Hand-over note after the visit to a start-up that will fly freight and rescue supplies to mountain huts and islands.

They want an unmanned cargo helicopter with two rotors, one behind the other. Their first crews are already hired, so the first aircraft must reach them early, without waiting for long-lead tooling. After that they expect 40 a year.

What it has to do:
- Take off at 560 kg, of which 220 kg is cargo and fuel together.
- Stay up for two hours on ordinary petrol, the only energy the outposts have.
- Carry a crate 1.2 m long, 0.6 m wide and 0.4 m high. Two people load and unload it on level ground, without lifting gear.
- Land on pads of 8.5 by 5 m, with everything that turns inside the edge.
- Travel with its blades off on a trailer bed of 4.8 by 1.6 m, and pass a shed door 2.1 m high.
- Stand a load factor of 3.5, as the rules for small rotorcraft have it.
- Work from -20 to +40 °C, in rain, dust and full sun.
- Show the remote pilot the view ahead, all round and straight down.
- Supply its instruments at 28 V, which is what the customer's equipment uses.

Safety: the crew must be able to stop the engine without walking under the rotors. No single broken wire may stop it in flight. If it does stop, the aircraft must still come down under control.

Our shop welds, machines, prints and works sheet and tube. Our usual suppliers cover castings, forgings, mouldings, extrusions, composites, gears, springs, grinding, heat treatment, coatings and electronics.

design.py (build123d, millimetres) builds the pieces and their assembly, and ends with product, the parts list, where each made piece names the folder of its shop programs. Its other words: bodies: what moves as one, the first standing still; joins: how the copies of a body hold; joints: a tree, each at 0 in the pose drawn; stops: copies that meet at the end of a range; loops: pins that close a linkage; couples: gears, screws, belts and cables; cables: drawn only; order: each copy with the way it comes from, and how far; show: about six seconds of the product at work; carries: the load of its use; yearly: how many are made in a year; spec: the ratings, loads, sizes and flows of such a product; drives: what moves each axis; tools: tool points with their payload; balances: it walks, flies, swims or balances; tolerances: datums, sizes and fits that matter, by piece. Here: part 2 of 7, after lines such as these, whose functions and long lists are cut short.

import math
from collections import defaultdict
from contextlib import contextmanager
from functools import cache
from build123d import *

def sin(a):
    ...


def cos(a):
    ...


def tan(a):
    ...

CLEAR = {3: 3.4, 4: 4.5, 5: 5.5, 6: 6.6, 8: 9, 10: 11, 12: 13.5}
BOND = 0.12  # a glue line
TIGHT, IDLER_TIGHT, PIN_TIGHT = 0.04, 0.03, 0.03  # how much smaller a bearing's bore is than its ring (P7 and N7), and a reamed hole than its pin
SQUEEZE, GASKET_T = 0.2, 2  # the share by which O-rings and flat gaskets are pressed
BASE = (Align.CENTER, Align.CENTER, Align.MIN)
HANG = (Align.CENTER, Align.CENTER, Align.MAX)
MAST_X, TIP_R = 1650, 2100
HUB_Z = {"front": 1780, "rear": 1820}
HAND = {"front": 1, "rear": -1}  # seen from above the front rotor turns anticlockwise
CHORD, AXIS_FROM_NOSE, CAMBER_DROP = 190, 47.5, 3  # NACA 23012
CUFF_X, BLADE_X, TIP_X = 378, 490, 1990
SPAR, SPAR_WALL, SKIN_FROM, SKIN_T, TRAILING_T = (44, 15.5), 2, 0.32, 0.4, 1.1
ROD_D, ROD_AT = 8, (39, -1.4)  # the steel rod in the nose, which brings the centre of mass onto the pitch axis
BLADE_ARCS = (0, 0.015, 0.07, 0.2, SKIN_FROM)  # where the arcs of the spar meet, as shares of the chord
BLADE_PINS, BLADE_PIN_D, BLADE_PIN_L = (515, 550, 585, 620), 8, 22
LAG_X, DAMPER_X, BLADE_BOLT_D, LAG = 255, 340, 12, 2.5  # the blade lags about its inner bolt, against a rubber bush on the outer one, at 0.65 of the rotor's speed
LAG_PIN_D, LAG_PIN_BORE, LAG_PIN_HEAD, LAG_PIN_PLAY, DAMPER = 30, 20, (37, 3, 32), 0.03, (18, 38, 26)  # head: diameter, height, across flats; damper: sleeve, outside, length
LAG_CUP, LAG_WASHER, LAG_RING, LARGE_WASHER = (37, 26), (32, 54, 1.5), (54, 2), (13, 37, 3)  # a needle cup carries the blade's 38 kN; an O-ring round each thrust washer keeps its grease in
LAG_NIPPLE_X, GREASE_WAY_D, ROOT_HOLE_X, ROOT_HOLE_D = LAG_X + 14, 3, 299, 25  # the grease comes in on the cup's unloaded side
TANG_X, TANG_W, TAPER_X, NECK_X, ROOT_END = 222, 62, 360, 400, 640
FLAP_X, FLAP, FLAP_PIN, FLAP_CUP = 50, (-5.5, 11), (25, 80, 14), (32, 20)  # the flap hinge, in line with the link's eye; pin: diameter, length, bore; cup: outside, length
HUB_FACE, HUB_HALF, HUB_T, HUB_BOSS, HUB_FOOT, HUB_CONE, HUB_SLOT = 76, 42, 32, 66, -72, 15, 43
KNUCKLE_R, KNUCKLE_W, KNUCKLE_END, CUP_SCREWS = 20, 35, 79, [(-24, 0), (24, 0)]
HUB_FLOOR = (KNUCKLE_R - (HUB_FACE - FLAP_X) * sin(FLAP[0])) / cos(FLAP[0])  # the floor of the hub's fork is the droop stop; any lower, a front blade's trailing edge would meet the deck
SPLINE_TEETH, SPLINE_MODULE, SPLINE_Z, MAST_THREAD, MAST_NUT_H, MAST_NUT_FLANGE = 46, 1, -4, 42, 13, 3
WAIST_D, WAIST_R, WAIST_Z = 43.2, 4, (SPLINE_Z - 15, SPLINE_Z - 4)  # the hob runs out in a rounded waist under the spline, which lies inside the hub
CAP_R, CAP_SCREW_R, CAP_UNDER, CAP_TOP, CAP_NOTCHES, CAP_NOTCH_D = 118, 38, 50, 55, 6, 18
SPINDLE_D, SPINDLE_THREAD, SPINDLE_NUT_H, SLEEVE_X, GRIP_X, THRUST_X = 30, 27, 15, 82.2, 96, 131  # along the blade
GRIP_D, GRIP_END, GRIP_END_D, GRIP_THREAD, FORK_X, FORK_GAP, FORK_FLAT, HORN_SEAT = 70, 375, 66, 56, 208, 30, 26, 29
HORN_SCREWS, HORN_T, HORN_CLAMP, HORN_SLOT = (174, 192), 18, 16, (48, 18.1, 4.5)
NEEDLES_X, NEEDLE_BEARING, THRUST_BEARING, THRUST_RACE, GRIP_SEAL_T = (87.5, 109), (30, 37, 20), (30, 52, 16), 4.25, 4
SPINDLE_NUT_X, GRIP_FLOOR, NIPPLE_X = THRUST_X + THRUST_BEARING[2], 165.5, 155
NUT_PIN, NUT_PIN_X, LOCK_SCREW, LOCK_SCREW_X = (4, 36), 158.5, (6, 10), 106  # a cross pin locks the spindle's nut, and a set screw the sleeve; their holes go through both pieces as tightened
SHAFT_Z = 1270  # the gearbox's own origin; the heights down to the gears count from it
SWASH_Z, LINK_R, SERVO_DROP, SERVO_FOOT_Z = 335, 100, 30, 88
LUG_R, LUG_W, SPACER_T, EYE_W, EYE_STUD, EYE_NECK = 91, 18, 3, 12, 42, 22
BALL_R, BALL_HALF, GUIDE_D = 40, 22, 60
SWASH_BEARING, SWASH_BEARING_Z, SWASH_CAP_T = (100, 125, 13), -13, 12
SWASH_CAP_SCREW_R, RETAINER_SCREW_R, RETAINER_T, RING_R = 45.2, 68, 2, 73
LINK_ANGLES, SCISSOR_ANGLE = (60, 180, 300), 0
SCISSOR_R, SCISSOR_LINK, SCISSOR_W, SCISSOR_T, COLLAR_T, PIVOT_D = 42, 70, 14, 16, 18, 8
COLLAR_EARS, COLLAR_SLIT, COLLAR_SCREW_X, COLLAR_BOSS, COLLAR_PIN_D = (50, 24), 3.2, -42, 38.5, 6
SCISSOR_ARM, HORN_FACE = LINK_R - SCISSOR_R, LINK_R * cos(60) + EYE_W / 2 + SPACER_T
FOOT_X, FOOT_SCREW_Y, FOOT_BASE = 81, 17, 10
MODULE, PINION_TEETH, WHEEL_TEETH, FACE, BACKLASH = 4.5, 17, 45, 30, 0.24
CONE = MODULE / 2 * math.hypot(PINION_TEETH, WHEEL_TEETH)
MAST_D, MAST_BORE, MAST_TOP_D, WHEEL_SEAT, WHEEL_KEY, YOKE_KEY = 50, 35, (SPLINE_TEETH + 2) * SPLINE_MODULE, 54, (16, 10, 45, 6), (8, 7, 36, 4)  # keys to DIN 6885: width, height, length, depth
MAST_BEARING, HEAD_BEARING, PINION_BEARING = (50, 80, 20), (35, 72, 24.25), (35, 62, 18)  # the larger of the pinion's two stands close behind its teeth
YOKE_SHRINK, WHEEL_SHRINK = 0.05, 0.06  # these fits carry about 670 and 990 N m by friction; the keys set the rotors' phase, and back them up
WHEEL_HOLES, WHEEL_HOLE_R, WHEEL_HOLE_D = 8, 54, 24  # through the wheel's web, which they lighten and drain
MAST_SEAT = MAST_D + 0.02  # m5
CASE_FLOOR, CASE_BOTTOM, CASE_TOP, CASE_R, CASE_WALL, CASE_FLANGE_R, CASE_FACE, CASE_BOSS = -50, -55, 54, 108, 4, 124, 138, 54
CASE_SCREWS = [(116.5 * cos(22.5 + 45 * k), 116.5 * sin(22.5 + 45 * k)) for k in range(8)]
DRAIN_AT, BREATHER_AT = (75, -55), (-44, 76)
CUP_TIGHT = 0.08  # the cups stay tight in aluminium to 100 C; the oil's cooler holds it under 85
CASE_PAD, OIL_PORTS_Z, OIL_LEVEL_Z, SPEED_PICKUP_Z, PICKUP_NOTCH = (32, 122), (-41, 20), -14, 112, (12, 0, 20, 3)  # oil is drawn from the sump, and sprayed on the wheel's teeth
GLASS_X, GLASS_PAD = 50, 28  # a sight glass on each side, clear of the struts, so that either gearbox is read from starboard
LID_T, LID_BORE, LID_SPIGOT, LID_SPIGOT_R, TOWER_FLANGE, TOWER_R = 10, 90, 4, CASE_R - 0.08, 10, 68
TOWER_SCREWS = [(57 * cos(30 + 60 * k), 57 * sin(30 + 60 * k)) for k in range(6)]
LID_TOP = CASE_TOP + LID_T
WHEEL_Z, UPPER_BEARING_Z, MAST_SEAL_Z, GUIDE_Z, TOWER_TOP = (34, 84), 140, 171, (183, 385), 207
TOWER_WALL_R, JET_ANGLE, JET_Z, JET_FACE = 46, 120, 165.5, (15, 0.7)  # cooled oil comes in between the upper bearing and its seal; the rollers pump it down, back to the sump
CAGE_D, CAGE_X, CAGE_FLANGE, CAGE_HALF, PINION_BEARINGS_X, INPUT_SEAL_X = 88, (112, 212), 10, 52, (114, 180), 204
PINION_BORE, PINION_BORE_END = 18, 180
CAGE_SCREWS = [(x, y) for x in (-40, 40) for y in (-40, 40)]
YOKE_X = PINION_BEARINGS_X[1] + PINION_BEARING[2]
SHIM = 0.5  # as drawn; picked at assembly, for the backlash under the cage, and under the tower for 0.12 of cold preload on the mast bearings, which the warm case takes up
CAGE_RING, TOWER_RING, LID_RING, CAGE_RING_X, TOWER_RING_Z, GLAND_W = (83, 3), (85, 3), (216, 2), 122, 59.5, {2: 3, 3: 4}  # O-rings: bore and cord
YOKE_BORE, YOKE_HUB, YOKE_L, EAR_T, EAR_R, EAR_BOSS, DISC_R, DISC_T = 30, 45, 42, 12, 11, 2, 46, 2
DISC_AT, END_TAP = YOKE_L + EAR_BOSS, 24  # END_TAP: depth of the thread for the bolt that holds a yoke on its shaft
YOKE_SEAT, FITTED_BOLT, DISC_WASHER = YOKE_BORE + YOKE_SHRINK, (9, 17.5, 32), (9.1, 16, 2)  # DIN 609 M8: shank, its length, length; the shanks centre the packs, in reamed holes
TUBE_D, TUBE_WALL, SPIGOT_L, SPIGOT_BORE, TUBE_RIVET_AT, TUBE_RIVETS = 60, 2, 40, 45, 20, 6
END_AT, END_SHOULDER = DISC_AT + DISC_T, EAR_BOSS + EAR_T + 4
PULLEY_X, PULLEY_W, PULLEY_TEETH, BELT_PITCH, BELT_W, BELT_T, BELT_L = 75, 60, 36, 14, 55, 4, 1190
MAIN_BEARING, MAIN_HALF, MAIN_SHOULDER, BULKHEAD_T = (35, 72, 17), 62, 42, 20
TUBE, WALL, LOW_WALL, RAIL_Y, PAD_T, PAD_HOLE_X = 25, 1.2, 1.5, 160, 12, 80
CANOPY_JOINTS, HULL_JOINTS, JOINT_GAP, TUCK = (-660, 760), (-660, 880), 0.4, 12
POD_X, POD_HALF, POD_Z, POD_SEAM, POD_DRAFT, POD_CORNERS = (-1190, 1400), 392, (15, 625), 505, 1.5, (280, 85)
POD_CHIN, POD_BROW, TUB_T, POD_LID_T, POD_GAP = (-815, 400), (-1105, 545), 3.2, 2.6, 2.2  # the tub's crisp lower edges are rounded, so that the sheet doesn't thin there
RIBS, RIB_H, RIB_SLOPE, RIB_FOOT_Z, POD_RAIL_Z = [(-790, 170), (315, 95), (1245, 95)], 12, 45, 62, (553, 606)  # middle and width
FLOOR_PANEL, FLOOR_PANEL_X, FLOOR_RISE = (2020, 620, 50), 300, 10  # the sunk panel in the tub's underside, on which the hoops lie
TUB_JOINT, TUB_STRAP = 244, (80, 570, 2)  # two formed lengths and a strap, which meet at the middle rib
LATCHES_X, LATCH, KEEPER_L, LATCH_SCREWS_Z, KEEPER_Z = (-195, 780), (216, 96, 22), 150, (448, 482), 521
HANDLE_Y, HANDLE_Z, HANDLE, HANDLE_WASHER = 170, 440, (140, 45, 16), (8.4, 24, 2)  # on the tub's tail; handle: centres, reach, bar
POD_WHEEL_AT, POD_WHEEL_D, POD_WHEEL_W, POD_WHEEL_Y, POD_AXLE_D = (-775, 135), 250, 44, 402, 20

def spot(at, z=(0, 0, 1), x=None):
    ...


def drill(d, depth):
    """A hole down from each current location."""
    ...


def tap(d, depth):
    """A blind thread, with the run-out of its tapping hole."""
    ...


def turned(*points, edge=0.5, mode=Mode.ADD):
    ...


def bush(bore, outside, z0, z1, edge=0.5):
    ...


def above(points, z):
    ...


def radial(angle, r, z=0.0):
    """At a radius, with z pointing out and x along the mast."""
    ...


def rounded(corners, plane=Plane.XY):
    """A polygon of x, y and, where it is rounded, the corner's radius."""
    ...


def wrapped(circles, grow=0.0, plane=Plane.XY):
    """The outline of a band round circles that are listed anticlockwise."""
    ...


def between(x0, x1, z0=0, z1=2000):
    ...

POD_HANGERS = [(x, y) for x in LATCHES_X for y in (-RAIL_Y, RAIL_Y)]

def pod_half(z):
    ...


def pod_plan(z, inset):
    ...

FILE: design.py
def pod_body(z, slant, radius, wall):
    """Half of the pod, from past its seam to the floor or roof at z. slant: x where its nose leaves that face, z where it meets the front."""
    way = 1 if z > POD_SEAM else -1
    normal = Vector(-abs(z - slant[1]), 0, way * (slant[0] - POD_X[0])).normalized()
    with BuildPart() as body:
        loft([pod_plan(h, wall + way * (h - POD_SEAM) * tan(POD_DRAFT)) for h in (POD_SEAM - way * 30, z - way * wall)], ruled=True)
        split(bisect_by=Plane((slant[0], 0, z), z_dir=normal).offset(-wall), keep=Keep.BOTTOM)
        faces = [f for f in body.faces() if f.geom_type == GeomType.PLANE and f.normal_at().Z * way > 0.3]
        fillet(ShapeList({e for f in faces for e in f.edges()}), radius - wall)
    return body.part


def on_pod(x, side, z, out=0.0):
    """On the pod's flank, with z pointing out and y up the wall."""
    lean = POD_DRAFT if z > POD_SEAM else -POD_DRAFT
    return spot((x, side * pod_half(z), z), (0, side * cos(lean), sin(lean)), (-side, 0, 0)) * Pos(0, 0, out)


def on_tail(y):
    """On the tub's tail, at the height of its handles, with z pointing out."""
    return spot((POD_X[1] - (POD_SEAM - HANDLE_Z) * tan(POD_DRAFT), y, HANDLE_Z), (cos(POD_DRAFT), 0, -sin(POD_DRAFT)), (0, 1, 0))


HANDLE_SCREWS = [on_tail(side * HANDLE_Y + way * HANDLE[0] / 2) for side in (-1, 1) for way in (-1, 1)]


def rib(width, wall):
    """A bead with sloping flanks; y runs up the wall and z points out of it."""
    inset, run = wall * tan(RIB_SLOPE / 2), (RIB_H + 2) / tan(RIB_SLOPE)
    with BuildPart() as bead:
        with BuildSketch(Plane.XY.offset(-wall - 2)):
            with Locations((0, inset)):
                RectangleRounded(width + 2 * (run - inset), 600, 20 + run - inset, align=(Align.CENTER, Align.MIN))
        extrude(amount=RIB_H + 2, taper=90 - RIB_SLOPE)
        fillet(bead.faces().sort_by(Axis.Z)[-1].edges(), 21 - wall)
    return bead.part


@cache
def tub_body(wall=0.0):
    with BuildPart() as body:
        add(pod_body(POD_Z[0], POD_CHIN, 28, wall))
        for x, w in RIBS:
            for side in (-1, 1):
                foot = RIB_FOOT_Z + 120 * (x < POD_CHIN[0] + w)
                add(on_pod(x, side, foot) * rib(w, wall))
        split(bisect_by=Plane.XY.offset(POD_SEAM + 25), keep=Keep.BOTTOM)
        flanks = body.faces().filter_by(GeomType.PLANE).filter_by(lambda f: abs(f.normal_at().Y) > 0.9).sort_by(SortBy.AREA)[-2:]
        fillet([e for f in flanks for e in f.edges() if e.center().Z < POD_SEAM and e.center().Z > RIB_FOOT_Z and any(e.length < 700 and abs(e.center().X - x) < w / 2 + 30 for x, w in RIBS)], 16 + wall)
        grow, floor = wall * tan(RIB_SLOPE / 2), POD_Z[0] + wall
        with BuildSketch(Plane((FLOOR_PANEL_X, 0, floor))):
            RectangleRounded(FLOOR_PANEL[0] + 2 * grow, FLOOR_PANEL[1] + 2 * grow, FLOOR_PANEL[2] + grow)
        extrude(amount=FLOOR_RISE, taper=90 - RIB_SLOPE, mode=Mode.SUBTRACT)
        level = lambda z: body.faces().filter_by(Plane.XY).sort_by(lambda f: abs(f.center().Z - z))[0]
        fillet(level(floor + FLOOR_RISE).edges(), 12 + wall)
        fillet(level(floor).inner_wires()[0].edges(), 15 - wall)
    return body.part


@cache
def lid_body(wall=0.0):
    return pod_body(POD_Z[1], POD_BROW, 18, wall)


@cache
def whole_tub():
    with BuildPart() as tub:
        add(tub_body())
        add(tub_body(TUB_T), mode=Mode.SUBTRACT)
        split(bisect_by=Plane.XY.offset(POD_SEAM + 1 - POD_GAP), keep=Keep.BOTTOM)
        with Locations(*[on_pod(x, side, z, 1) for x in LATCHES_X for side in (-1, 1) for z in LATCH_SCREWS_Z], *[at * Pos(0, 0, 1) for at in HANDLE_SCREWS]):
            drill(CLEAR[8], 8)
        with Locations(*[spot((POD_WHEEL_AT[0], side * POD_HALF, POD_WHEEL_AT[1]), (0, side, 0)) for side in (-1, 1)]):
            drill(POD_AXLE_D + 0.03, 25)
    return tub.part


def make_front_tub():
    return whole_tub() & between(POD_X[0] - 10, TUB_JOINT - JOINT_GAP / 2)


def make_rear_tub():
    return whole_tub() & between(TUB_JOINT + JOINT_GAP / 2, POD_X[1] + 10)


def make_tub_strap():
    with BuildPart() as strap:
        with BuildSketch():
            RectangleRounded(*TUB_STRAP[:2], 10)
        extrude(amount=TUB_STRAP[2])
    return strap.part


def make_pod_lid():
    with BuildPart() as lid:
        add(lid_body())
        add(lid_body(POD_LID_T), mode=Mode.SUBTRACT)
        split(bisect_by=Plane.XY.offset(POD_SEAM + 1))
        with Locations(*[on_pod(x, side, KEEPER_Z, 1) for x in LATCHES_X for side in (-1, 1)]):
            drill(CLEAR[8], 8)
        with Locations(*[(x, y, POD_Z[1] + 1) for x, y in POD_HANGERS]):
            drill(CLEAR[10], 8)
    return lid.part


# ---------------------------------------------------------------- Blades: x along the span from the mast, the front rotor's leading edge at +y


def aerofoil(s):
    """NACA 23012, straight from the spar to a blunt trailing edge: y, and z of the upper and the lower skin, at the share s of the chord."""
    nose, aft = min(s, SKIN_FROM), max(s - SKIN_FROM, 0) / (1 - SKIN_FROM)
    half = 0.6 * CHORD * (0.2969 * math.sqrt(nose) - 0.126 * nose - 0.3516 * nose ** 2 + 0.2843 * nose ** 3 - 0.1015 * nose ** 4) * (1 - aft) + TRAILING_T / 2 * aft
    camber = CHORD * (2.66 * (s ** 3 - 0.6075 * s ** 2 + 0.1147 * s) if s < 0.2025 else 0.0221 * (1 - s)) - CAMBER_DROP
    return AXIS_FROM_NOSE - CHORD * s, camber + half, camber - half


def under_skin(y, inset):
    """The upper and the lower corner of the section at y, so far inside it."""
    _, high, low = aerofoil((AXIS_FROM_NOSE - y) / CHORD)
    return [(y, high - inset), (y, low + inset)]


def blade_section(x, hand, nose=AXIS_FROM_NOSE, tail=AXIS_FROM_NOSE - CHORD, thick=1.0, square=0.0):
    """The aerofoil between nose and tail; square blends it into the oblong of the root."""
    upper, lower = [], []
    for k in range(13):
        s = (1 - cos(15 * k)) / 2
        _, high, low = aerofoil(s)
        oblong = (FORK_GAP / 2 - 1) * (1 - abs(1.97 * s - 1) ** 4) ** 0.35
        for skin, z, flat in ((upper, high, oblong), (lower, low, -oblong)):
            skin.append(Vector(x, hand * (nose + (tail - nose) * s), z * thick * (1 - square) + flat * square))
    return Face(Wire([Edge.make_spline(upper[::-1] + lower[1:], parameters=list(range(25))), Edge.make_line(lower[-1], upper[-1])]))


SPAR_BACK, SKIN_Y, SKIN_BED = -SPAR[0] / 2 - SPAR_WALL, aerofoil(SKIN_FROM)[0], SKIN_T + BOND


def blade(hand):
    """The spar, with a rebate for each skin."""
    handed = lambda points: [(hand * y, *rest) for y, *rest in points]
    with BuildPart() as piece:
        with BuildSketch(Plane.YZ.offset(BLADE_X)):
            with BuildLine():
                for first, last in zip(BLADE_ARCS, BLADE_ARCS[1:]):
                    rows = [aerofoil(s) for s in (first, (first ** 0.5 + last ** 0.5) ** 2 / 4, last)]
                    for skin in (1, 2):
                        ThreePointArc(*[(hand * row[0], row[skin]) for row in rows])
                upper, lower = zip(under_skin(SKIN_Y, 0), under_skin(SKIN_Y, SKIN_BED), under_skin(SPAR_BACK, SKIN_BED))
                Polyline(*handed(upper + lower[::-1]))
            make_face()
        extrude(amount=TIP_X - BLADE_X)
        with BuildSketch(Plane.YZ.offset(BLADE_X)):
            RectangleRounded(*SPAR, 0.4)
            with Locations(*handed([ROD_AT])):
                Circle(ROD_D / 2 + 0.15)
            behind, ahead = (under_skin(y, SPAR_WALL + 0.2) for y in (SPAR[0] / 2 + SPAR_WALL, ROD_AT[0] - ROD_D / 2 - SPAR_WALL))
            add(rounded([(*p, 1.5) for p in handed(behind + ahead[::-1])]))
        extrude(amount=TIP_X - BLADE_X, mode=Mode.SUBTRACT)
        with above([(x, 0) for x in BLADE_PINS], 15):
            drill(BLADE_PIN_D - PIN_TIGHT, 30)
    return piece.part


def make_balance_rod():
    with BuildPart() as piece:
        Cylinder(ROD_D / 2, TIP_X - BLADE_X - 2)
    return piece.part


def make_blade_core():
    """Rigid PVC foam, centred on the span; turned end for end, it serves the other rotor."""
    with BuildPart() as core:
        extrude(rounded(under_skin(SPAR_BACK - BOND, SKIN_BED) + under_skin(AXIS_FROM_NOSE - CHORD + 10, SKIN_BED)[::-1], Plane.YZ), (TIP_X - BLADE_X) / 2 - 1, both=True)
    return core.part


def make_blade_skin():
    """y = 0 lies at the spar's rebate."""
    with BuildPart() as skin:
        with Locations((0, -0.2, 0)):
            Box(TIP_X - BLADE_X - 0.4, CHORD * (1 - SKIN_FROM), SKIN_T, align=(Align.CENTER, Align.MAX, Align.CENTER))
    return skin.part


def skin_at(face):
    """face: 1 for the upper skin, 2 for the lower."""
    front, back = aerofoil(SKIN_FROM), aerofoil(1)
    return Pos(0, front[0], front[face]) * Rot(math.degrees(math.atan2(front[face] - back[face], front[0] - back[0])), 0, 0) * Pos(0, 0, (face - 1.5) * SKIN_T)


def make_front_blade():
    return blade(HAND["front"])


def make_rear_blade():
    return blade(HAND["rear"])


def blade_tip(hand):
    """Hollow behind the spar; its tenon has a pocket for the shot that matches a set of blades."""
    with BuildPart() as tip:
        add(Solid.make_loft([blade_section(TIP_X, hand).wire(), blade_section(TIP_R, hand, AXIS_FROM_NOSE - 22, thick=0.6).wire()]))
        with BuildSketch(Plane.YZ.offset(TIP_X)):
            RectangleRounded(SPAR[0] - 0.6, SPAR[1] - 0.6, 2)
        extrude(amount=-60)
        for x, w, h in ((TIP_X - 60, SPAR[0] - 6, SPAR[1] - 6), (TIP_X, SPAR[0] - 6, SPAR[1] - 6), (TIP_R - 3, SPAR[0] - 12, 5)):
            with BuildSketch(Plane.YZ.offset(x)):
                RectangleRounded(w, h, 2)
        loft(ruled=True, mode=Mode.SUBTRACT)
        cells = [[(hand * y, z * thick) for y, z in under_skin(SPAR_BACK - 2, inset) + under_skin(back, inset)[::-1]] for thick, inset, back in ((1, 1.5, -115), (0.61, 2.3, -105))]
        loft([rounded(cell, Plane.YZ.offset(x)) for cell, x in zip(cells, (TIP_X, TIP_R - 3))], mode=Mode.SUBTRACT)
    return tip.part


def make_front_blade_tip():
    return blade_tip(HAND["front"])


def make_rear_blade_tip():
    return blade_tip(HAND["rear"])


TANG_T, TONGUE_W, TONGUE_T = FORK_GAP - 2 * LAG_WASHER[2] - 0.1, SPAR[0] - 0.3, SPAR[1] - 0.3


def root_body(grow=0.0):
    """The tang runs down to the tongue in long blends, both ways."""
    tang, tongue = (TANG_W / 2 + grow, TANG_T / 2 + grow), (TONGUE_W / 2 + grow, TONGUE_T / 2 + grow)
    plan = [(TANG_X, tang[0], 24), (TAPER_X - 4, tang[0], 20), (CUFF_X + 6, tongue[0], 30), (ROOT_END, tongue[0], 3)]
    side = [(TANG_X - 1, tang[1], 0), (TAPER_X, tang[1], 30), (NECK_X, tongue[1], 80), (ROOT_END + 1, tongue[1], 0)]
    with BuildPart() as root:
        extrude(rounded([(x, -y, r) for x, y, r in plan] + plan[::-1]), FORK_GAP, both=True)
        extrude(rounded([(x, -z, r) for x, z, r in side] + side[::-1], Plane.XZ), TANG_W, both=True, mode=Mode.INTERSECT)
    return root.part


def blade_cuff(hand):
    rows = [(0, 32, -32, 1), (0.3, 35, -40, 0.85), (0.6, 41, -66, 0.5), (0.85, 46, -110, 0.16), (1, AXIS_FROM_NOSE, AXIS_FROM_NOSE - CHORD, 0)]
    with BuildPart() as cuff:
        loft([blade_section(CUFF_X + (BLADE_X - CUFF_X) * share, hand, nose, tail, square=square) for share, nose, tail, square in rows])
        add(root_body(BOND), mode=Mode.SUBTRACT)
    return cuff.part


def make_front_blade_cuff():
    return blade_cuff(HAND["front"])


def make_rear_blade_cuff():
    return blade_cuff(HAND["rear"])


LAG_NIPPLE = spot((LAG_NIPPLE_X, -TANG_W / 2, 0), (0, -1, 0))


def make_blade_root():
    with BuildPart() as root:
        add(root_body())
        for d, places in ((LAG_CUP[0] - TIGHT, [LAG_X]), (ROOT_HOLE_D, [ROOT_HOLE_X]), (DAMPER[1] - TIGHT, [DAMPER_X]), (BLADE_PIN_D - PIN_TIGHT, BLADE_PINS)):
            with above([(x, 0) for x in places], 20):
                drill(d, 40)
        with Locations(LAG_NIPPLE):
            tap(6, 7)
            drill(GREASE_WAY_D, TANG_W / 2)
    return root.part


def make_lag_pin():
    """Hollow, and hardened and ground for the needles. Its shoulder ends level with the grip's upper cheek, so that the nut doesn't pinch the fork."""
    r, screw, bore, (head, high, flats) = LAG_PIN_D / 2, BLADE_BOLT_D / 2, LAG_PIN_BORE / 2, LAG_PIN_HEAD
    with BuildPart() as pin:
        turned((0, FORK_FLAT - 8), (bore, FORK_FLAT - 8), (bore, -FORK_FLAT - high, 0), (head / 2, -FORK_FLAT - high), (head / 2, -FORK_FLAT, 0), (r, -FORK_FLAT), (r, FORK_FLAT, 1), (4.7, FORK_FLAT), (4.7, FORK_FLAT + 3), (screw, FORK_FLAT + 3, 0),
               (screw, FORK_FLAT + 20, 1), (0, FORK_FLAT + 20))
        with Locations(*[(0, side * (flats / 2 + 10), -FORK_FLAT) for side in (-1, 1)]):
            Box(40, 20, high, align=HANG, mode=Mode.SUBTRACT)
    return pin.part


# ---------------------------------------------------------------- Rotor heads: spindle, sleeve and grip have z along the blade, from the mast


CAP_SCREWS = [(CAP_SCREW_R * cos(a + 60), CAP_SCREW_R * sin(a + 60)) for a in (0, 120, 240)]
NUT_LOCK, SLEEVE_LOCK = radial(90, NUT_PIN[1] / 2, NUT_PIN_X), radial(180, GRIP_D / 2, LOCK_SCREW_X)


def spline(play=0.0):
    """The outline of the mast's involute spline, with a gap at +x; with play, that of the hub's."""
    pitch, corners = SPLINE_TEETH * SPLINE_MODULE / 2, []
    involute = lambda r: math.tan(a := math.acos(pitch * cos(20) / r)) - a
    radii = (pitch - (0.85 if play else 1.25) * SPLINE_MODULE, pitch, pitch + SPLINE_MODULE + 2 * play)
    flank = [(r, math.degrees((math.pi * SPLINE_MODULE / 4 + 0.02 - play) / pitch + involute(r) - involute(pitch))) for r in radii]
    for k in range(SPLINE_TEETH):
        corners += [(r * cos(a := 360 * k / SPLINE_TEETH + side * half), r * sin(a)) for side in (-1, 1) for r, half in flank[::side]]
    return corners


def hub_fork(angle):
    """The plan of the slot between two cheeks."""
    back, half = FLAP_X - KNUCKLE_R - 0.6, HUB_SLOT / 2
    return Rot(0, 0, angle) * rounded([(back, -half, 5.2), (HUB_FACE + 12, -half), (HUB_FACE + 12, half), (back, half, 5.2)])


def cheek(side):
    """The outside of a cheek on the flap hinge's line, with z pointing out and x up."""
    return spot((FLAP_X, side * HUB_HALF, 0), (0, side, 0), (0, 0, 1))


def make_hub():
    """Three forks round a splined bore, which ends in a cone of 1 in 10; the nut draws it the last 0.2 onto the mast's."""
    relief, waist = MAST_TOP_D / 2 + 0.21, HUB_HALF / sin(60)
    with BuildPart() as hub:
        arm = [(HUB_FACE, -HUB_HALF, 2), (HUB_FACE, HUB_HALF, 2), (waist * cos(60), waist * sin(60), 9.5)]
        extrude(rounded([(x * cos(a) - y * sin(a), x * sin(a) + y * cos(a), r) for a in (0, 120, 240) for x, y, r in arm]), HUB_T, both=True)
        turned((0, HUB_FOOT), (HUB_BOSS / 2, HUB_FOOT), (HUB_BOSS / 2, 0), (0, 0))
        turned((0, HUB_FOOT), (relief + HUB_CONE / 20, HUB_FOOT), (relief, HUB_FOOT + HUB_CONE), (relief, SPLINE_Z), (0, SPLINE_Z), edge=0, mode=Mode.SUBTRACT)
        extrude(rounded(spline(0.05), Plane.XY.offset(SPLINE_Z)), HUB_T - SPLINE_Z, mode=Mode.SUBTRACT)
        for angle in (0, 120, 240):
            extrude(Pos(0, 0, -HUB_FLOOR) * hub_fork(angle), 2 * HUB_T, mode=Mode.SUBTRACT)
            with Locations(*[Rot(0, 0, angle) * cheek(side) for side in (-1, 1)]):
                drill(FLAP_CUP[0] - TIGHT, HUB_HALF - HUB_SLOT / 2)
                with Locations(*CUP_SCREWS):
                    tap(5, 10)
        with above(CAP_SCREWS, HUB_T):
            tap(6, 16)
    return hub.part


def make_mast_nut():
    """It draws the hub onto the cone. A pin spanner turns it until three of its twelve holes take the cap's screws, which lock it."""
    with BuildPart() as nut:
        turned((MAST_THREAD / 2, 0, 0), (CAP_SCREW_R + 6, 0), (CAP_SCREW_R + 6, MAST_NUT_FLANGE), (27, MAST_NUT_FLANGE), (27, MAST_NUT_H), (MAST_THREAD / 2, MAST_NUT_H, 0))
        with PolarLocations(CAP_SCREW_R, 12):
            Cylinder(CLEAR[6] / 2, 20, mode=Mode.SUBTRACT)
    return nut.part


def make_flap_pin():
    """Pressed into the spindle; its ends bear on the floors of the two cups."""
    d, length, bore = FLAP_PIN
    return bush(bore, d, -length / 2, length / 2, 0.8)


def make_cup_plate():
    with BuildPart() as plate:
        with BuildSketch():
            SlotCenterToCenter(2 * CUP_SCREWS[1][0], 14)
            with Locations(*CUP_SCREWS):
                Circle(CLEAR[5] / 2, mode=Mode.SUBTRACT)
        extrude(amount=2)
    return plate.part


def make_hub_cap():
    foot = HUB_T + MAST_NUT_FLANGE
    with BuildPart() as cap:
        turned((0, CAP_UNDER + 2), (31, CAP_UNDER + 2), (31, foot), (46, foot), (46, CAP_UNDER), (CAP_R, CAP_UNDER), (CAP_R, CAP_UNDER + 2.5), (50, CAP_TOP), (0, CAP_TOP))
        with above(CAP_SCREWS, CAP_TOP):
            drill(CLEAR[6], CAP_TOP - foot)
            drill(11, 7)
        with Locations((0, 0, CAP_TOP)), PolarLocations(CAP_R, CAP_NOTCHES):
            drill(CAP_NOTCH_D, CAP_TOP - CAP_UNDER)
    return cap.part


def make_spindle():
    """x is up. Its knuckle rests on the floor of the hub's fork at both ends of the flap: on its flat, or on its heel. The thread lies outboard of all bending."""
    r, screw, end, flat = SPINDLE_D / 2, SPINDLE_THREAD / 2, SPINDLE_NUT_X + SPINDLE_NUT_H + 1, KNUCKLE_R - 2
    heel = (HUB_FLOOR - 2 - flat * cos(FLAP[1])) / sin(FLAP[1])
    with BuildPart() as spindle:
        extrude(wrapped([(flat, KNUCKLE_END, 2), (-flat, KNUCKLE_END, 2), (-flat, FLAP_X - heel, 2), (0, FLAP_X, KNUCKLE_R)], 0, Plane.XZ), KNUCKLE_W / 2, both=True)
        split(bisect_by=Plane.XY.offset(KNUCKLE_END), keep=Keep.BOTTOM)
        revolve(rounded([(0, KNUCKLE_END - 1), (r + 2, KNUCKLE_END - 1), (r + 2, KNUCKLE_END), (r, KNUCKLE_END, 1.9), (r, KNUCKLE_END + 3), (0, KNUCKLE_END + 3)], Plane.XZ), Axis.Z)
        turned((0, KNUCKLE_END + 3), (r, KNUCKLE_END + 3, 0), (r, SPINDLE_NUT_X), (screw - 1.1, SPINDLE_NUT_X), (screw - 1.1, SPINDLE_NUT_X + 3), (screw, SPINDLE_NUT_X + 3, 0), (screw, end, 1), (0, end))
        with Locations(radial(90, KNUCKLE_W, FLAP_X)):
            drill(FLAP_PIN[0] - PIN_TIGHT, 2 * KNUCKLE_W)
        with Locations(NUT_LOCK):
            drill(NUT_PIN[0] - PIN_TIGHT, NUT_PIN[1])
    return spindle.part


def make_spindle_nut():
    top = SPINDLE_NUT_X + SPINDLE_NUT_H
    with BuildPart() as nut:
        turned((SPINDLE_THREAD / 2, SPINDLE_NUT_X, 0), (25, SPINDLE_NUT_X), (25, SPINDLE_NUT_X + 5, 0), (20, top, 0), (SPINDLE_THREAD / 2, top, 0))
        with Locations(*[(0, side * (NUT_PIN[1] / 2 + 10), top) for side in (-1, 1)]):
            Box(60, 20, 7, align=HANG, mode=Mode.SUBTRACT)
        with Locations(NUT_LOCK):
            drill(NUT_PIN[0] - PIN_TIGHT, NUT_PIN[1])
    return nut.part


def make_thrust_washer():
    """Its bore is chamfered to clear the spindle's fillet."""
    with BuildPart() as washer:
        turned((SPINDLE_D / 2 + 0.05, KNUCKLE_END, 2), (22, KNUCKLE_END), (22, SLEEVE_X - 0.2), (SPINDLE_D / 2 + 0.05, SLEEVE_X - 0.2), edge=0.3)
    return washer.part


def make_bearing_sleeve():
    """The lip at its outer end stops the needle cups, and backs the thrust bearing's washer over its whole width."""
    bore, thread, lip = (NEEDLE_BEARING[1] - TIGHT) / 2, GRIP_THREAD / 2, NEEDLES_X[1] + NEEDLE_BEARING[2]
    with BuildPart() as sleeve:
        turned((bore, SLEEVE_X), (33, SLEEVE_X), (33, GRIP_X), (thread - 1.1, GRIP_X), (thread - 1.1, GRIP_X + 3), (thread, GRIP_X + 3, 0), (thread, THRUST_X, 1), (16, THRUST_X), (16, lip), (bore, lip))
        with Locations(*[(0, side * 40, SLEEVE_X) for side in (-1, 1)]):
            Box(60, 20, 10, align=BASE, mode=Mode.SUBTRACT)
        with Locations(SLEEVE_LOCK):
            drill(LOCK_SCREW[0] + 0.1, LOCK_SCREW[1] + 1)
    return sleeve.part

def make_blade_grip():
    """The blade lies in the fork between the faces at x = +-15; y is along its chord."""
    cavity, thread_end = THRUST_BEARING[1] / 2 + 0.1, THRUST_X + 3
    with BuildPart() as grip:
        turned((GRIP_THREAD / 2, GRIP_X, 0), (GRIP_D / 2, GRIP_X), (GRIP_D / 2, FORK_X), (GRIP_END_D / 2, GRIP_END, 3), (0, GRIP_END), (0, GRIP_FLOOR), (cavity, GRIP_FLOOR), (cavity, thread_end), (GRIP_THREAD / 2, thread_end))
        with BuildSketch(Plane.XZ):
            with Locations((0, FORK_X)):
                RectangleRounded(FORK_GAP, 400, 12, align=(Align.CENTER, Align.MIN))
            for side in (-1, 1):
                add(rounded([(side * (FORK_FLAT + 9), FORK_X), (side * FORK_FLAT, FORK_X + 22, 30), (side * FORK_FLAT, GRIP_END + 5), (side * (FORK_FLAT + 9), GRIP_END + 5)]))
        extrude(amount=GRIP_D, both=True, mode=Mode.SUBTRACT)
        with Locations(radial(180, FORK_FLAT, DAMPER_X)):
            CounterSinkHole((BLADE_BOLT_D + 0.1) / 2, 13.5, 2 * FORK_FLAT, 90)
        with Locations(radial(180, GRIP_D / 2, LAG_X)):
            drill(LAG_PIN_D + LAG_PIN_PLAY, GRIP_D)
        with Locations(SLEEVE_LOCK):
            drill(LOCK_SCREW[0], LOCK_SCREW[1])
        with Locations(radial(0, GRIP_D / 2, NIPPLE_X)):
            drill(6, 12)
        for angle in (90, 270):  # a slot for the horn on either side; its flanks take the link's force
            with BuildSketch(Plane(radial(angle, HORN_SEAT, sum(HORN_SCREWS) / 2))):
                RectangleRounded(*HORN_SLOT)
            extrude(amount=10, mode=Mode.SUBTRACT)
            with Locations(*[radial(angle, HORN_SEAT, z) for z in HORN_SCREWS]):
                tap(8, 18)
    return grip.part


def make_pitch_horn():
    """In the blade's axes: a cranked bar from the grip's slot to the link's eye, whose bolt lies along the blade."""
    front, back, eye = HORN_SCREWS[0] - 10, HORN_SCREWS[1] + 10, LINK_R * sin(60)
    with BuildPart() as horn:
        plan = [(front, HORN_SEAT), (back, HORN_SEAT), (back, HORN_SEAT + 24, 6), (HORN_FACE + 38, eye + 9, 40), (HORN_FACE, eye + 9, 2), (HORN_FACE, eye - 9, 2), (HORN_FACE + 28, eye - 9, 20), (front, HORN_SEAT + 16, 6.5)]
        extrude(rounded(plan), HORN_T / 2, both=True)
        with Locations(*[spot((x, eye, 0), (0, 1, 0)) for x in HORN_SCREWS]):
            drill(8.5, eye)
            drill(14, eye - HORN_SEAT - HORN_CLAMP)
        with Locations(spot((HORN_FACE, eye, 0), (-1, 0, 0))):
            tap(8, 21)
    return horn.part


def pitch_link(end):
    """A turnbuckle, to track the blade: the thread at z = 0 is left-handed."""
    length = HUB_Z[end] - SHAFT_Z - SWASH_Z - 2 * EYE_NECK
    with BuildPart() as link:
        with BuildSketch():
            RegularPolygon(6.5, 6, major_radius=False)
        extrude(amount=length)
        with Locations((0, 0, length), Rot(180, 0, 0)):
            tap(8, 23)
    return link.part


def make_front_pitch_link():
    return pitch_link("front")


def make_rear_pitch_link():
    return pitch_link("rear")


# ---------------------------------------------------------------- Swashplates, about the centre of the ball


SWASH_CAP_SCREWS = [(SWASH_CAP_SCREW_R * cos(30 + 60 * k), SWASH_CAP_SCREW_R * sin(30 + 60 * k)) for k in range(6)]
RETAINER_SCREWS = [(RETAINER_SCREW_R * cos(30 + 60 * k), RETAINER_SCREW_R * sin(30 + 60 * k)) for k in range(6)]


def make_swash_ball():
    """Its play keeps the acetal free on the guide at -40 C, and in its socket at 70 C."""
    bore = GUIDE_D / 2 + 0.15
    with BuildPart() as ball:
        Sphere(BALL_R - 0.125)
        turned((bore, -BALL_HALF), (50, -BALL_HALF), (50, BALL_HALF), (bore, BALL_HALF), mode=Mode.INTERSECT)
    return ball.part


def lugs(ring_r, z):
    """Three lugs for the links and one for the scissor, each tapped for the bolt of a rod end."""
    with BuildSketch(Plane.XY.offset(z)) as star:
        Circle(ring_r)
        for a in (*LINK_ANGLES, SCISSOR_ANGLE):
            Rectangle(LUG_R, LUG_W, rotation=a, align=(Align.MIN, Align.CENTER))
        fillet([v for v in star.vertices() if abs(Vector(v).length - ring_r) < 0.01 and any(abs(Vector(v).rotate(Axis.Z, -a).Y) < LUG_W and Vector(v).rotate(Axis.Z, -a).X > 0 for a in (*LINK_ANGLES, SCISSOR_ANGLE))], 8.5)
    extrude(star.sketch, LUG_W / 2, both=True)
    with Locations(*[radial(a, LUG_R, z) for a in (*LINK_ANGLES, SCISSOR_ANGLE)]):
        tap(8, 19)


def make_fixed_ring():
    seat, top, foot = SWASH_BEARING[0] / 2, LUG_W / 2 - SERVO_DROP, -LUG_W / 2 - SERVO_DROP
    with BuildPart() as ring:
        lugs(seat + 3, -SERVO_DROP)
        turned((0, top), (seat + 3, top, 0), (seat + 3, SWASH_BEARING_Z, 0.3), (seat, SWASH_BEARING_Z), (seat, 0), (0, 0))
        Sphere(BALL_R + 0.05, mode=Mode.SUBTRACT)
        turned((0, foot), (42, foot), (37.5, -14), (37.5, 0), (0, 0), edge=0, mode=Mode.SUBTRACT)
        with above(SWASH_CAP_SCREWS, 0):
            tap(4, 10)
    return ring.part


def make_swash_cap():
    rim = SWASH_BEARING[0] / 2 + 3
    with BuildPart() as cap:
        turned((0, 0), (rim, 0), (rim, SWASH_CAP_T), (0, SWASH_CAP_T))
        Sphere(BALL_R + 0.05, mode=Mode.SUBTRACT)
        with above(SWASH_CAP_SCREWS, SWASH_CAP_T):
            drill(CLEAR[4], SWASH_CAP_T)
    return cap.part


def make_turning_ring():
    seat, race = SWASH_BEARING[1] / 2, SWASH_BEARING_Z + SWASH_BEARING[2]
    with BuildPart() as ring:
        lugs(RING_R, 0)
        turned((0, SWASH_BEARING_Z), (RING_R, SWASH_BEARING_Z), (RING_R, -LUG_W / 2, 0), (0, -LUG_W / 2))
        turned((0, SWASH_BEARING_Z), (seat + 0.5, SWASH_BEARING_Z), (seat, SWASH_BEARING_Z + 0.5), (seat, race), (seat - 3, race), (seat - 3, LUG_W), (0, LUG_W), edge=0, mode=Mode.SUBTRACT)
        with Locations(*[spot((x, y, SWASH_BEARING_Z), (0, 0, -1)) for x, y in RETAINER_SCREWS]):
            tap(4, 10)
    return ring.part


def make_bearing_retainer():
    with BuildPart() as retainer:
        Cylinder(RING_R, RETAINER_T, align=BASE)
        Cylinder(SWASH_BEARING[1] / 2 - 3, 10, mode=Mode.SUBTRACT)
        with above(RETAINER_SCREWS, RETAINER_T):
            drill(CLEAR[4], RETAINER_T)
    return retainer.part


def make_eye_spacer():
    return bush(8.2, 11, 0, SPACER_T, 0)


def scissor_collar(bore):
    """A split clamp; a dowel through its side sets its angle and height."""
    with BuildPart() as collar:
        with BuildSketch() as plan:
            Circle(34)
            Rectangle(SCISSOR_R + 9, SCISSOR_W, align=(Align.MIN, Align.CENTER))
            Rectangle(*COLLAR_EARS, align=(Align.MAX, Align.CENTER))
            Rectangle(14, COLLAR_BOSS, align=(Align.CENTER, Align.MIN))
            fillet([v for v in plan.vertices() if abs(Vector(v).length - 34) < 0.01 and abs(v.Y) > 1], 1.6)
            Circle(bore / 2, mode=Mode.SUBTRACT)
            Rectangle(COLLAR_EARS[0], COLLAR_SLIT, align=(Align.MAX, Align.CENTER), mode=Mode.SUBTRACT)
        extrude(amount=COLLAR_T / 2, both=True)
        with Locations(spot((SCISSOR_R, SCISSOR_W / 2, 0), (0, 1, 0))):
            drill(PIVOT_D + 0.1, SCISSOR_W)
        with Locations(spot((COLLAR_SCREW_X, COLLAR_EARS[1] / 2, 0), (0, 1, 0))):
            drill(CLEAR[6], COLLAR_EARS[1] / 2)
            drill(6, COLLAR_EARS[1])
        with Locations(radial(90, COLLAR_BOSS)):
            drill(COLLAR_PIN_D - PIN_TIGHT, 20)
    return collar.part


def make_mast_collar():
    return scissor_collar(MAST_D)


def make_guide_collar():
    return scissor_collar(GUIDE_D + 0.05)


def make_scissor_arm():
    """Forked at both ends; z is along its pins."""
    with BuildPart() as arm:
        with BuildSketch():
            with Locations((SCISSOR_ARM / 2, 0)):
                SlotCenterToCenter(SCISSOR_ARM, SCISSOR_T - 2)
        extrude(amount=SCISSOR_W, both=True)
        with BuildSketch(Plane.XZ):
            with Locations((0, 0), (SCISSOR_ARM, 0)):
                RectangleRounded(34, SCISSOR_W + 0.2, 4.5)
        extrude(amount=SCISSOR_T, both=True, mode=Mode.SUBTRACT)
        with above([(0, 0), (SCISSOR_ARM, 0)], SCISSOR_W):
            drill(PIVOT_D - PIN_TIGHT, 2 * SCISSOR_W)
    return arm.part


def make_scissor_link():
    """Its pin is at the origin, along z; the rod end screws in at +x."""
    with BuildPart() as link:
        extrude(rounded([(-SCISSOR_T / 2, -SCISSOR_T / 2, 7.5), (SCISSOR_LINK - EYE_NECK, -SCISSOR_T / 2), (SCISSOR_LINK - EYE_NECK, SCISSOR_T / 2), (-SCISSOR_T / 2, SCISSOR_T / 2, 7.5)]), SCISSOR_W / 2, both=True)
        Cylinder((PIVOT_D + 0.1) / 2, SCISSOR_W, mode=Mode.SUBTRACT)
        with Locations(radial(0, SCISSOR_LINK - EYE_NECK)):
            tap(8, 23)
    return link.part


def make_actuator_foot():
    """z points away from the mast, y up from the lid."""
    high, half = SERVO_FOOT_Z - LID_TOP, FOOT_SCREW_Y + 8
    with BuildPart() as foot:
        side = [(half, 0), (half, FOOT_BASE, 2), (LUG_W / 2, FOOT_BASE, 2.1), (LUG_W / 2, high + 9, 6)]
        extrude(rounded(side + [(-x, *rest) for x, *rest in side[::-1]]), LUG_R - FOOT_X, both=True)
        with above([(0, high)], LUG_R - FOOT_X):
            drill(8, 2 * (LUG_R - FOOT_X))
        with Locations(*[spot((x, FOOT_BASE, 0), (0, 1, 0)) for x in (-FOOT_SCREW_Y, FOOT_SCREW_Y)]):
            drill(CLEAR[6], FOOT_BASE)
    return foot.part


# ---------------------------------------------------------------- Gearboxes: the origin is where mast and shaft cross, the input comes from +x


def pitch_cone(teeth):
    return math.degrees(math.atan2(teeth, PINION_TEETH + WHEEL_TEETH - teeth))


def on_cone(teeth, distance, height):
    """r and z of a point at a distance from the cone's apex; height is above the pitch cone, as measured at the heel."""
    angle, rise = pitch_cone(teeth), height * distance / CONE
    return distance * sin(angle) + rise * cos(angle), distance * cos(angle) - rise * sin(angle)


def tooth_gap(teeth):
    """Half of a gap on the back cone, as across and above the pitch circle: the involute flank, and the height of the root's lowest point."""
    r, flank = MODULE * teeth / 2 / cos(pitch_cone(teeth)), []
    base, involute = r * cos(20), lambda a: math.tan(a) - a
    for k in range(7):
        radius = max(r - 0.92 * MODULE, base + 0.02) + (r + 1.25 * MODULE - max(r - 0.92 * MODULE, base + 0.02)) * k / 6
        angle = (math.pi * MODULE + BACKLASH) / 4 / r + involute(math.acos(base / radius)) - involute(math.radians(20))
        flank.append((radius * math.sin(angle), radius * math.cos(angle) - r))
    return flank, -1.36 * MODULE


def gap_section(teeth, share=1.0):
    """A gap of the gear at +x, at that share of the cone's length."""
    (flank, root), angle = tooth_gap(teeth), pitch_cone(teeth)
    at = lambda across, rise: Vector(CONE * sin(angle) + rise * cos(angle), across, CONE * cos(angle) - rise * sin(angle)) * share
    right, left, bottom = [at(*p) for p in flank], [at(-u, v) for u, v in flank], at(0, root)
    return Wire([Edge.make_spline(right), Edge.make_line(right[-1], left[-1]), Edge.make_spline(left[::-1]), Edge.make_three_point_arc(left[0], bottom, right[0])])


def cut_teeth(teeth, first):
    gap = Solid.make_loft([gap_section(teeth, share) for share in ((CONE - FACE - 6) / CONE, (CONE + 3) / CONE)], ruled=True)
    add([gap.rotate(Axis.Z, first + 360 * k / teeth) for k in range(teeth)], mode=Mode.SUBTRACT)


def keyway(key, d, z):
    """The seat of a parallel key in a shaft, at +x."""
    width, _, length, depth = key
    with BuildSketch(Plane.YZ.offset(d / 2 - depth)) as seat:
        with Locations((0, z)):
            SlotOverall(length, width, rotation=90)
    extrude(seat.sketch, depth + 1, mode=Mode.SUBTRACT)


def key_top(key, d):
    return d / 2 - key[3] + key[1] + 0.3


def hub_keyway(key, d):
    Box(key_top(key, d), key[0], 400, align=(Align.MIN, Align.CENTER, Align.CENTER), mode=Mode.SUBTRACT)


def wheel_blank():
    cone = lambda distance, height: on_cone(WHEEL_TEETH, distance, height)
    with BuildPart() as blank:
        toe, heel = cone(CONE - FACE, -9.4), cone(CONE, -12.5)
        turned((WHEEL_SEAT / 2, WHEEL_Z[0]), (toe[0], WHEEL_Z[0]), (*cone(CONE - FACE, MODULE), 0), (*cone(CONE, MODULE), 0), (*heel, 0), (38, heel[1]), (35, heel[1] + 3), (35, WHEEL_Z[1]), (WHEEL_SEAT / 2, WHEEL_Z[1]))
    return blank.part


def make_bevel_wheel():
    with BuildPart() as wheel:
        add(wheel_blank())
        with Locations((0, 0, WHEEL_Z[1])), PolarLocations(WHEEL_HOLE_R, WHEEL_HOLES, 180 / WHEEL_HOLES):
            drill(WHEEL_HOLE_D, WHEEL_Z[1] - WHEEL_Z[0])
        cut_teeth(WHEEL_TEETH, 0)
        hub_keyway(WHEEL_KEY, WHEEL_SEAT)
    return wheel.part


def pinion_blank():
    cone = lambda distance, height: on_cone(PINION_TEETH, distance, height)
    toe, heel, end, seat = cone(CONE - FACE, MODULE), cone(CONE, -9), YOKE_X + YOKE_L - 0.5, YOKE_SEAT / 2
    with BuildPart() as blank:
        turned((0, toe[1]), (*toe, 0), (*cone(CONE, MODULE), 0), (*heel, 0), (22, heel[1] + 7), (22, PINION_BEARINGS_X[0]), (PINION_BEARING[0] / 2, PINION_BEARINGS_X[0]),
               (PINION_BEARING[0] / 2, YOKE_X - 0.5), (seat, YOKE_X - 0.5), (seat, end), (0, end))
        with Locations((0, 0, PINION_BORE_END)):
            drill(PINION_BORE, PINION_BORE_END - toe[1])
        with Locations((0, 0, end)):
            tap(10, END_TAP)
    return blank.part


def make_bevel_pinion():
    with BuildPart() as pinion:
        add(pinion_blank())
        cut_teeth(PINION_TEETH, 180 / PINION_TEETH)
        keyway(YOKE_KEY, YOKE_BORE, YOKE_X + YOKE_L / 2)
    return pinion.part


def collar_hole(end):
    """For the dowel of the scissor's collar."""
    return radial(180 + 90 * HAND[end], MAST_D / 2, SWASH_Z + SCISSOR_LINK)


def mast_blank(end):
    hub, r, seat, top, screw = HUB_Z[end] - SHAFT_Z, MAST_D / 2 - 0.05, MAST_SEAT / 2, MAST_TOP_D / 2, MAST_THREAD / 2
    cone, neck, tip, wheel = hub + HUB_FOOT, hub + HUB_T - 1, hub + HUB_T + MAST_NUT_H, (WHEEL_SEAT + WHEEL_SHRINK) / 2
    with BuildPart() as blank:
        turned((MAST_BORE / 2, CASE_FLOOR + 1), (seat, CASE_FLOOR + 1), (seat, WHEEL_Z[0] + 1), (wheel, WHEEL_Z[0] + 1), (wheel, WHEEL_Z[1]), (29.5, WHEEL_Z[1]), (29.5, UPPER_BEARING_Z), (seat, UPPER_BEARING_Z),
               (seat, GUIDE_Z[0]), (r, GUIDE_Z[0] + 1), (r, cone), (top, cone + 20 * (r - top)), (top, neck), (screw - 1.1, neck), (screw - 1.1, neck + 3), (screw, neck + 3, 0), (screw, tip, 1), (MAST_BORE / 2, tip))
    return blank.part


def mast(end):
    hub = HUB_Z[end] - SHAFT_Z
    with BuildPart() as piece:
        add(mast_blank(end))
        with BuildSketch(Plane.XZ):
            with Locations((WAIST_D / 2 + WAIST_R, hub + sum(WAIST_Z) / 2)):
                SlotCenterToCenter(WAIST_Z[1] - WAIST_Z[0], 2 * WAIST_R, rotation=90)
        revolve(axis=Axis.Z, mode=Mode.SUBTRACT)
        with BuildSketch(Plane.XY.offset(hub + WAIST_Z[1])):
            Circle(MAST_D)
            Polygon(*spline(), align=None, mode=Mode.SUBTRACT)
        extrude(amount=HUB_T - 1 - WAIST_Z[1], mode=Mode.SUBTRACT)
        keyway(WHEEL_KEY, WHEEL_SEAT, sum(WHEEL_Z) / 2)
        keyway(PICKUP_NOTCH, 59, SPEED_PICKUP_Z)
        with Locations(collar_hole(end)):
            drill(COLLAR_PIN_D + 0.03, 12)
    return piece.part


def make_front_mast():
    return mast("front")


def make_rear_mast():
    return mast("rear")


def make_wheel_spacer():
    return bush(MAST_D + 0.1, 57, CASE_FLOOR + MAST_BEARING[2], WHEEL_Z[0])


def make_pinion_spacer():
    """Ground to length at assembly, for the preload of the two bearings."""
    return bush(PINION_BEARING[0] + 0.1, 42, PINION_BEARINGS_X[0] + HEAD_BEARING[2], PINION_BEARINGS_X[1], 0.3)


GLASSES = [spot((GLASS_X, side * (CASE_R + CASE_WALL), OIL_LEVEL_Z), (0, side, 0)) for side in (-1, 1)]


def case_plan(r, reach):
    with BuildSketch() as plan:
        Circle(r)
        Rectangle(reach, 2 * CASE_BOSS, align=(Align.MIN, Align.CENTER))
        if r < CASE_PAD[1]:
            Rectangle(*CASE_PAD, align=(Align.CENTER, Align.MIN))
            Rectangle(GLASS_X + GLASS_PAD / 2, 2 * r, align=(Align.MIN, Align.CENTER))
        fillet([v for v in plan.vertices() if abs(Vector(v).length - r) < 2 and min(abs(v.X), abs(v.Y)) > 1], 9.5)
    return plan.sketch


def lead_in(d):
    """A chamfer at the mouth of a bore, which an O-ring has to pass."""
    Cone(d / 2 - 0.5, d / 2 + 1, 1.5, align=HANG, mode=Mode.SUBTRACT)


def gland_d(bore, ring):
    return bore - 2 * ring[1] * (1 - SQUEEZE)


def gland(bore, ring, z):
    """The groove for an O-ring in a spigot."""
    half, r = GLAND_W[ring[1]] / 2, gland_d(bore, ring) / 2
    turned((r, z - half), (bore / 2, z - half), (bore / 2, z + half), (r, z + half), edge=0, mode=Mode.SUBTRACT)


def make_gearbox_case():
    flange, seat, seat_top = CASE_TOP - 16, (MAST_BEARING[1] - CUP_TIGHT) / 2, CASE_FLOOR + MAST_BEARING[2]
    with BuildPart() as case:
        extrude(Pos(0, 0, CASE_BOTTOM) * case_plan(CASE_R + CASE_WALL, CASE_FACE), flange - CASE_BOTTOM)
        extrude(Pos(0, 0, flange) * case_plan(CASE_FLANGE_R, CASE_FACE), CASE_TOP - flange)
        turned((0, CASE_FLOOR - 1.5), (34, CASE_FLOOR - 1.5), (34, CASE_FLOOR), (seat, CASE_FLOOR), (seat, seat_top), (48, seat_top), (48, CASE_FLOOR), (CASE_R, CASE_FLOOR), (CASE_R, CASE_TOP), (0, CASE_TOP),
               edge=0, mode=Mode.SUBTRACT)
        with Locations(radial(0, CASE_FACE)):
            drill(CAGE_D, CASE_FACE - 90)
            lead_in(CAGE_D)
            with Locations(*CAGE_SCREWS):
                tap(8, 18)
        with above(CASE_SCREWS, CASE_TOP):
            tap(6, CASE_TOP - flange + 2.1)
        with above([DRAIN_AT], CASE_FLOOR):
            drill(10, CASE_FLOOR - CASE_BOTTOM)
        with Locations(*[radial(90, CASE_PAD[1], z) for z in OIL_PORTS_Z]):
            drill(10, 20)
        with Locations(*GLASSES):
            drill(16, 24)
    return case.part


LID_BOLTS = [(x, y) for x in (-PAD_HOLE_X, PAD_HOLE_X) for y in (-RAIL_Y, RAIL_Y)]
FOOT_SCREWS = [tuple(Vector(FOOT_X, y).rotate(Axis.Z, a))[:2] for a in LINK_ANGLES for y in (-FOOT_SCREW_Y, FOOT_SCREW_Y)]


def make_gearbox_lid():
    with BuildPart() as lid:
        with BuildSketch(Plane.XY.offset(CASE_TOP)) as plan:
            Circle(CASE_FLANGE_R)
            for x, y in LID_BOLTS:
                add(wrapped([(x * 0.5, y * 0.5, 40), (x, y, TUBE / 2)]))
            fillet([v for v in plan.vertices() if abs(Vector(v).length - CASE_FLANGE_R) < 0.01 and abs(v.Y) > 1], 20)
        extrude(amount=LID_T)
        turned((CASE_R - 6, CASE_TOP), (CASE_R - 6, CASE_TOP - LID_SPIGOT), (LID_SPIGOT_R, CASE_TOP - LID_SPIGOT), (LID_SPIGOT_R, CASE_TOP), edge=0)
        wide, deep = LID_SPIGOT_R + GLAND_W[LID_RING[1]], CASE_TOP + LID_RING[1] * (1 - SQUEEZE)
        turned((LID_SPIGOT_R, CASE_TOP), (wide, CASE_TOP), (wide, deep), (LID_SPIGOT_R, deep), edge=0, mode=Mode.SUBTRACT)
        for d, places in ((LID_BORE, [(0, 0)]), (CLEAR[10], LID_BOLTS), (CLEAR[6], CASE_SCREWS), (8, TOWER_SCREWS), (6, FOOT_SCREWS), (10, [BREATHER_AT])):
            with above(places, LID_TOP):
                drill(d, LID_T)
        with Locations((0, 0, LID_TOP)):
            lead_in(LID_BORE)
    return lid.part


def make_mast_tower():
    seat, cup_top, spigot, flange = (MAST_BEARING[1] - CUP_TIGHT) / 2, UPPER_BEARING_Z + MAST_BEARING[2], LID_BORE / 2 - 0.02, LID_TOP + TOWER_FLANGE
    with BuildPart() as tower:
        turned((seat + 0.5, CASE_TOP + 1), (spigot, CASE_TOP + 1), (spigot, LID_TOP + SHIM), (TOWER_R, LID_TOP + SHIM), (TOWER_R, flange), (TOWER_WALL_R, flange), (TOWER_WALL_R, MAST_SEAL_Z + 4), (36, TOWER_TOP - 12), (36, TOWER_TOP), (GUIDE_D / 2, TOWER_TOP), (GUIDE_D / 2, GUIDE_Z[0]),
               (27, GUIDE_Z[0]), (27, MAST_SEAL_Z + 8), (36, MAST_SEAL_Z + 8), (36, cup_top), (seat, cup_top), (seat, UPPER_BEARING_Z), (seat + 0.5, UPPER_BEARING_Z - 2))
        gland(LID_BORE, TOWER_RING, TOWER_RING_Z)
        with Locations(radial(0, TOWER_WALL_R, SPEED_PICKUP_Z)):
            drill(8, 10)
        with Locations(radial(JET_ANGLE, TOWER_WALL_R, JET_Z)):
            drill(*JET_FACE)
            drill(8, 12)
        with above(TOWER_SCREWS, flange):
            drill(CLEAR[8], TOWER_FLANGE)
    return tower.part


def make_tower_shim():
    with BuildPart() as shim:
        Cylinder(TOWER_R, SHIM, align=BASE)
        for d, places in ((LID_BORE + 2, [(0, 0)]), (CLEAR[8], TOWER_SCREWS)):
            with above(places, SHIM):
                drill(d, SHIM)
    return shim.part


GUIDE_HOLE = radial(90, GUIDE_D / 2, SWASH_Z - SERVO_DROP - SCISSOR_LINK)


def make_swash_guide():
    r = GUIDE_D / 2
    with BuildPart() as guide:
        turned((26, GUIDE_Z[0]), (r + 0.04, GUIDE_Z[0]), (r + 0.04, TOWER_TOP), (r - 0.01, TOWER_TOP + 1), (r - 0.01, GUIDE_Z[1], 1), (26, GUIDE_Z[1]))
        with Locations(GUIDE_HOLE):
            drill(COLLAR_PIN_D + 0.03, 8)
    return guide.part


def make_pinion_cage():
    """z is along the pinion, from the mast."""
    head, seat, spigot, (first, second), flange = (HEAD_BEARING[1] - CUP_TIGHT) / 2, (PINION_BEARING[1] - CUP_TIGHT) / 2, CAGE_D / 2 - 0.02, PINION_BEARINGS_X, CASE_FACE + CAGE_FLANGE
    with BuildPart() as cage:
        with BuildSketch(Plane.XY.offset(CASE_FACE + SHIM)):
            RectangleRounded(2 * CAGE_HALF, 2 * CAGE_HALF, 12)
        extrude(amount=CAGE_FLANGE - SHIM)
        turned((0, CAGE_X[0]), (spigot, CAGE_X[0], 1), (spigot, CASE_FACE + SHIM, 0), (36, CASE_FACE + 2), (36, CAGE_X[1]), (0, CAGE_X[1]))
        gland(CAGE_D, CAGE_RING, CAGE_RING_X)
        turned((0, CAGE_X[0]), (head + 1, CAGE_X[0]), (head, CAGE_X[0] + 1), (head, first + HEAD_BEARING[2]), (seat, first + HEAD_BEARING[2]), (seat, second - 8), (27.5, second - 5), (27.5, second), (seat, second),
               (seat, CAGE_X[1] - 1), (seat + 1, CAGE_X[1]), (0, CAGE_X[1]), edge=0, mode=Mode.SUBTRACT)
        with above(CAGE_SCREWS, flange):
            drill(CLEAR[8], CAGE_FLANGE)
    return cage.part


def make_cage_shim():
    with BuildPart() as shim:
        with BuildSketch():
            RectangleRounded(2 * CAGE_HALF, 2 * CAGE_HALF, 12)
        extrude(amount=SHIM)
        for d, places in ((CAGE_D + 2, [(0, 0)]), (CLEAR[8], CAGE_SCREWS)):
            with above(places, SHIM):
                drill(d, SHIM)
    return shim.part


# ---------------------------------------------------------------- Shafts and belt: z is along the shaft


def ears(hub_d, z0, boss_z):
    """Two ears on x, each with a raised land for the disc pack."""
    extrude(wrapped([(DISC_R, 0, EAR_R), (0, 0, hub_d / 2), (-DISC_R, 0, EAR_R), (0, 0, hub_d / 2)], 0, Plane.XY.offset(z0)), EAR_T)
    with above([(-DISC_R, 0), (DISC_R, 0)], boss_z):
        Cylinder(8, EAR_BOSS, align=BASE)
        Cylinder(FITTED_BOLT[0] / 2, 60, mode=Mode.SUBTRACT)


def make_shaft_yoke():
    with BuildPart() as yoke:
        ears(YOKE_HUB + 7, YOKE_L - EAR_T, YOKE_L)
        turned((0, 0), (YOKE_HUB / 2, 0, 1), (YOKE_HUB / 2, YOKE_L - 1, 0), (0, YOKE_L - 1))
        turned((0, 0), (YOKE_BORE / 2 + 0.5, 0), (YOKE_BORE / 2, 0.5), (YOKE_BORE / 2, YOKE_L), (0, YOKE_L), edge=0, mode=Mode.SUBTRACT)
        hub_keyway(YOKE_KEY, YOKE_BORE)
    return yoke.part


def make_end_washer():
    with BuildPart() as washer:
        Cylinder(20, 4, align=BASE)
        Cylinder(CLEAR[10] / 2, 10, mode=Mode.SUBTRACT)
    return washer.part


def make_tube_end():
    spigot = TUBE_D / 2 - TUBE_WALL - 0.03
    with BuildPart() as end:
        ears(TUBE_D + 4, EAR_BOSS, 0)
        turned((0, EAR_BOSS + 1), (TUBE_D / 2, EAR_BOSS + 1, 0), (TUBE_D / 2, END_SHOULDER), (spigot, END_SHOULDER), (spigot, END_SHOULDER + SPIGOT_L, 1), (0, END_SHOULDER + SPIGOT_L))
        Cylinder(SPIGOT_BORE / 2, 200, mode=Mode.SUBTRACT)
        with Locations(*[radial(360 * k / TUBE_RIVETS, TUBE_D / 2, END_SHOULDER + TUBE_RIVET_AT) for k in range(TUBE_RIVETS)]):
            drill(5.1, 10)
    return end.part


def tube_length(end):
    """Between the shoulders of its two ends."""
    return MAST_X + HAND[end] * PULLEY_X - MAIN_HALF - YOKE_X - 2 * (END_AT + END_SHOULDER)


def drive_tube(end):
    length = tube_length(end)
    with BuildPart() as piece:
        add(bush(TUBE_D - 2 * TUBE_WALL, TUBE_D, 0, length, 0))
        with Locations(*[radial(360 * k / TUBE_RIVETS, TUBE_D / 2, z) for k in range(TUBE_RIVETS) for z in (TUBE_RIVET_AT, length - TUBE_RIVET_AT)]):
            drill(5.1, 5)
    return piece.part


def make_front_drive_tube():
    return drive_tube("front")


def make_rear_drive_tube():
    return drive_tube("rear")
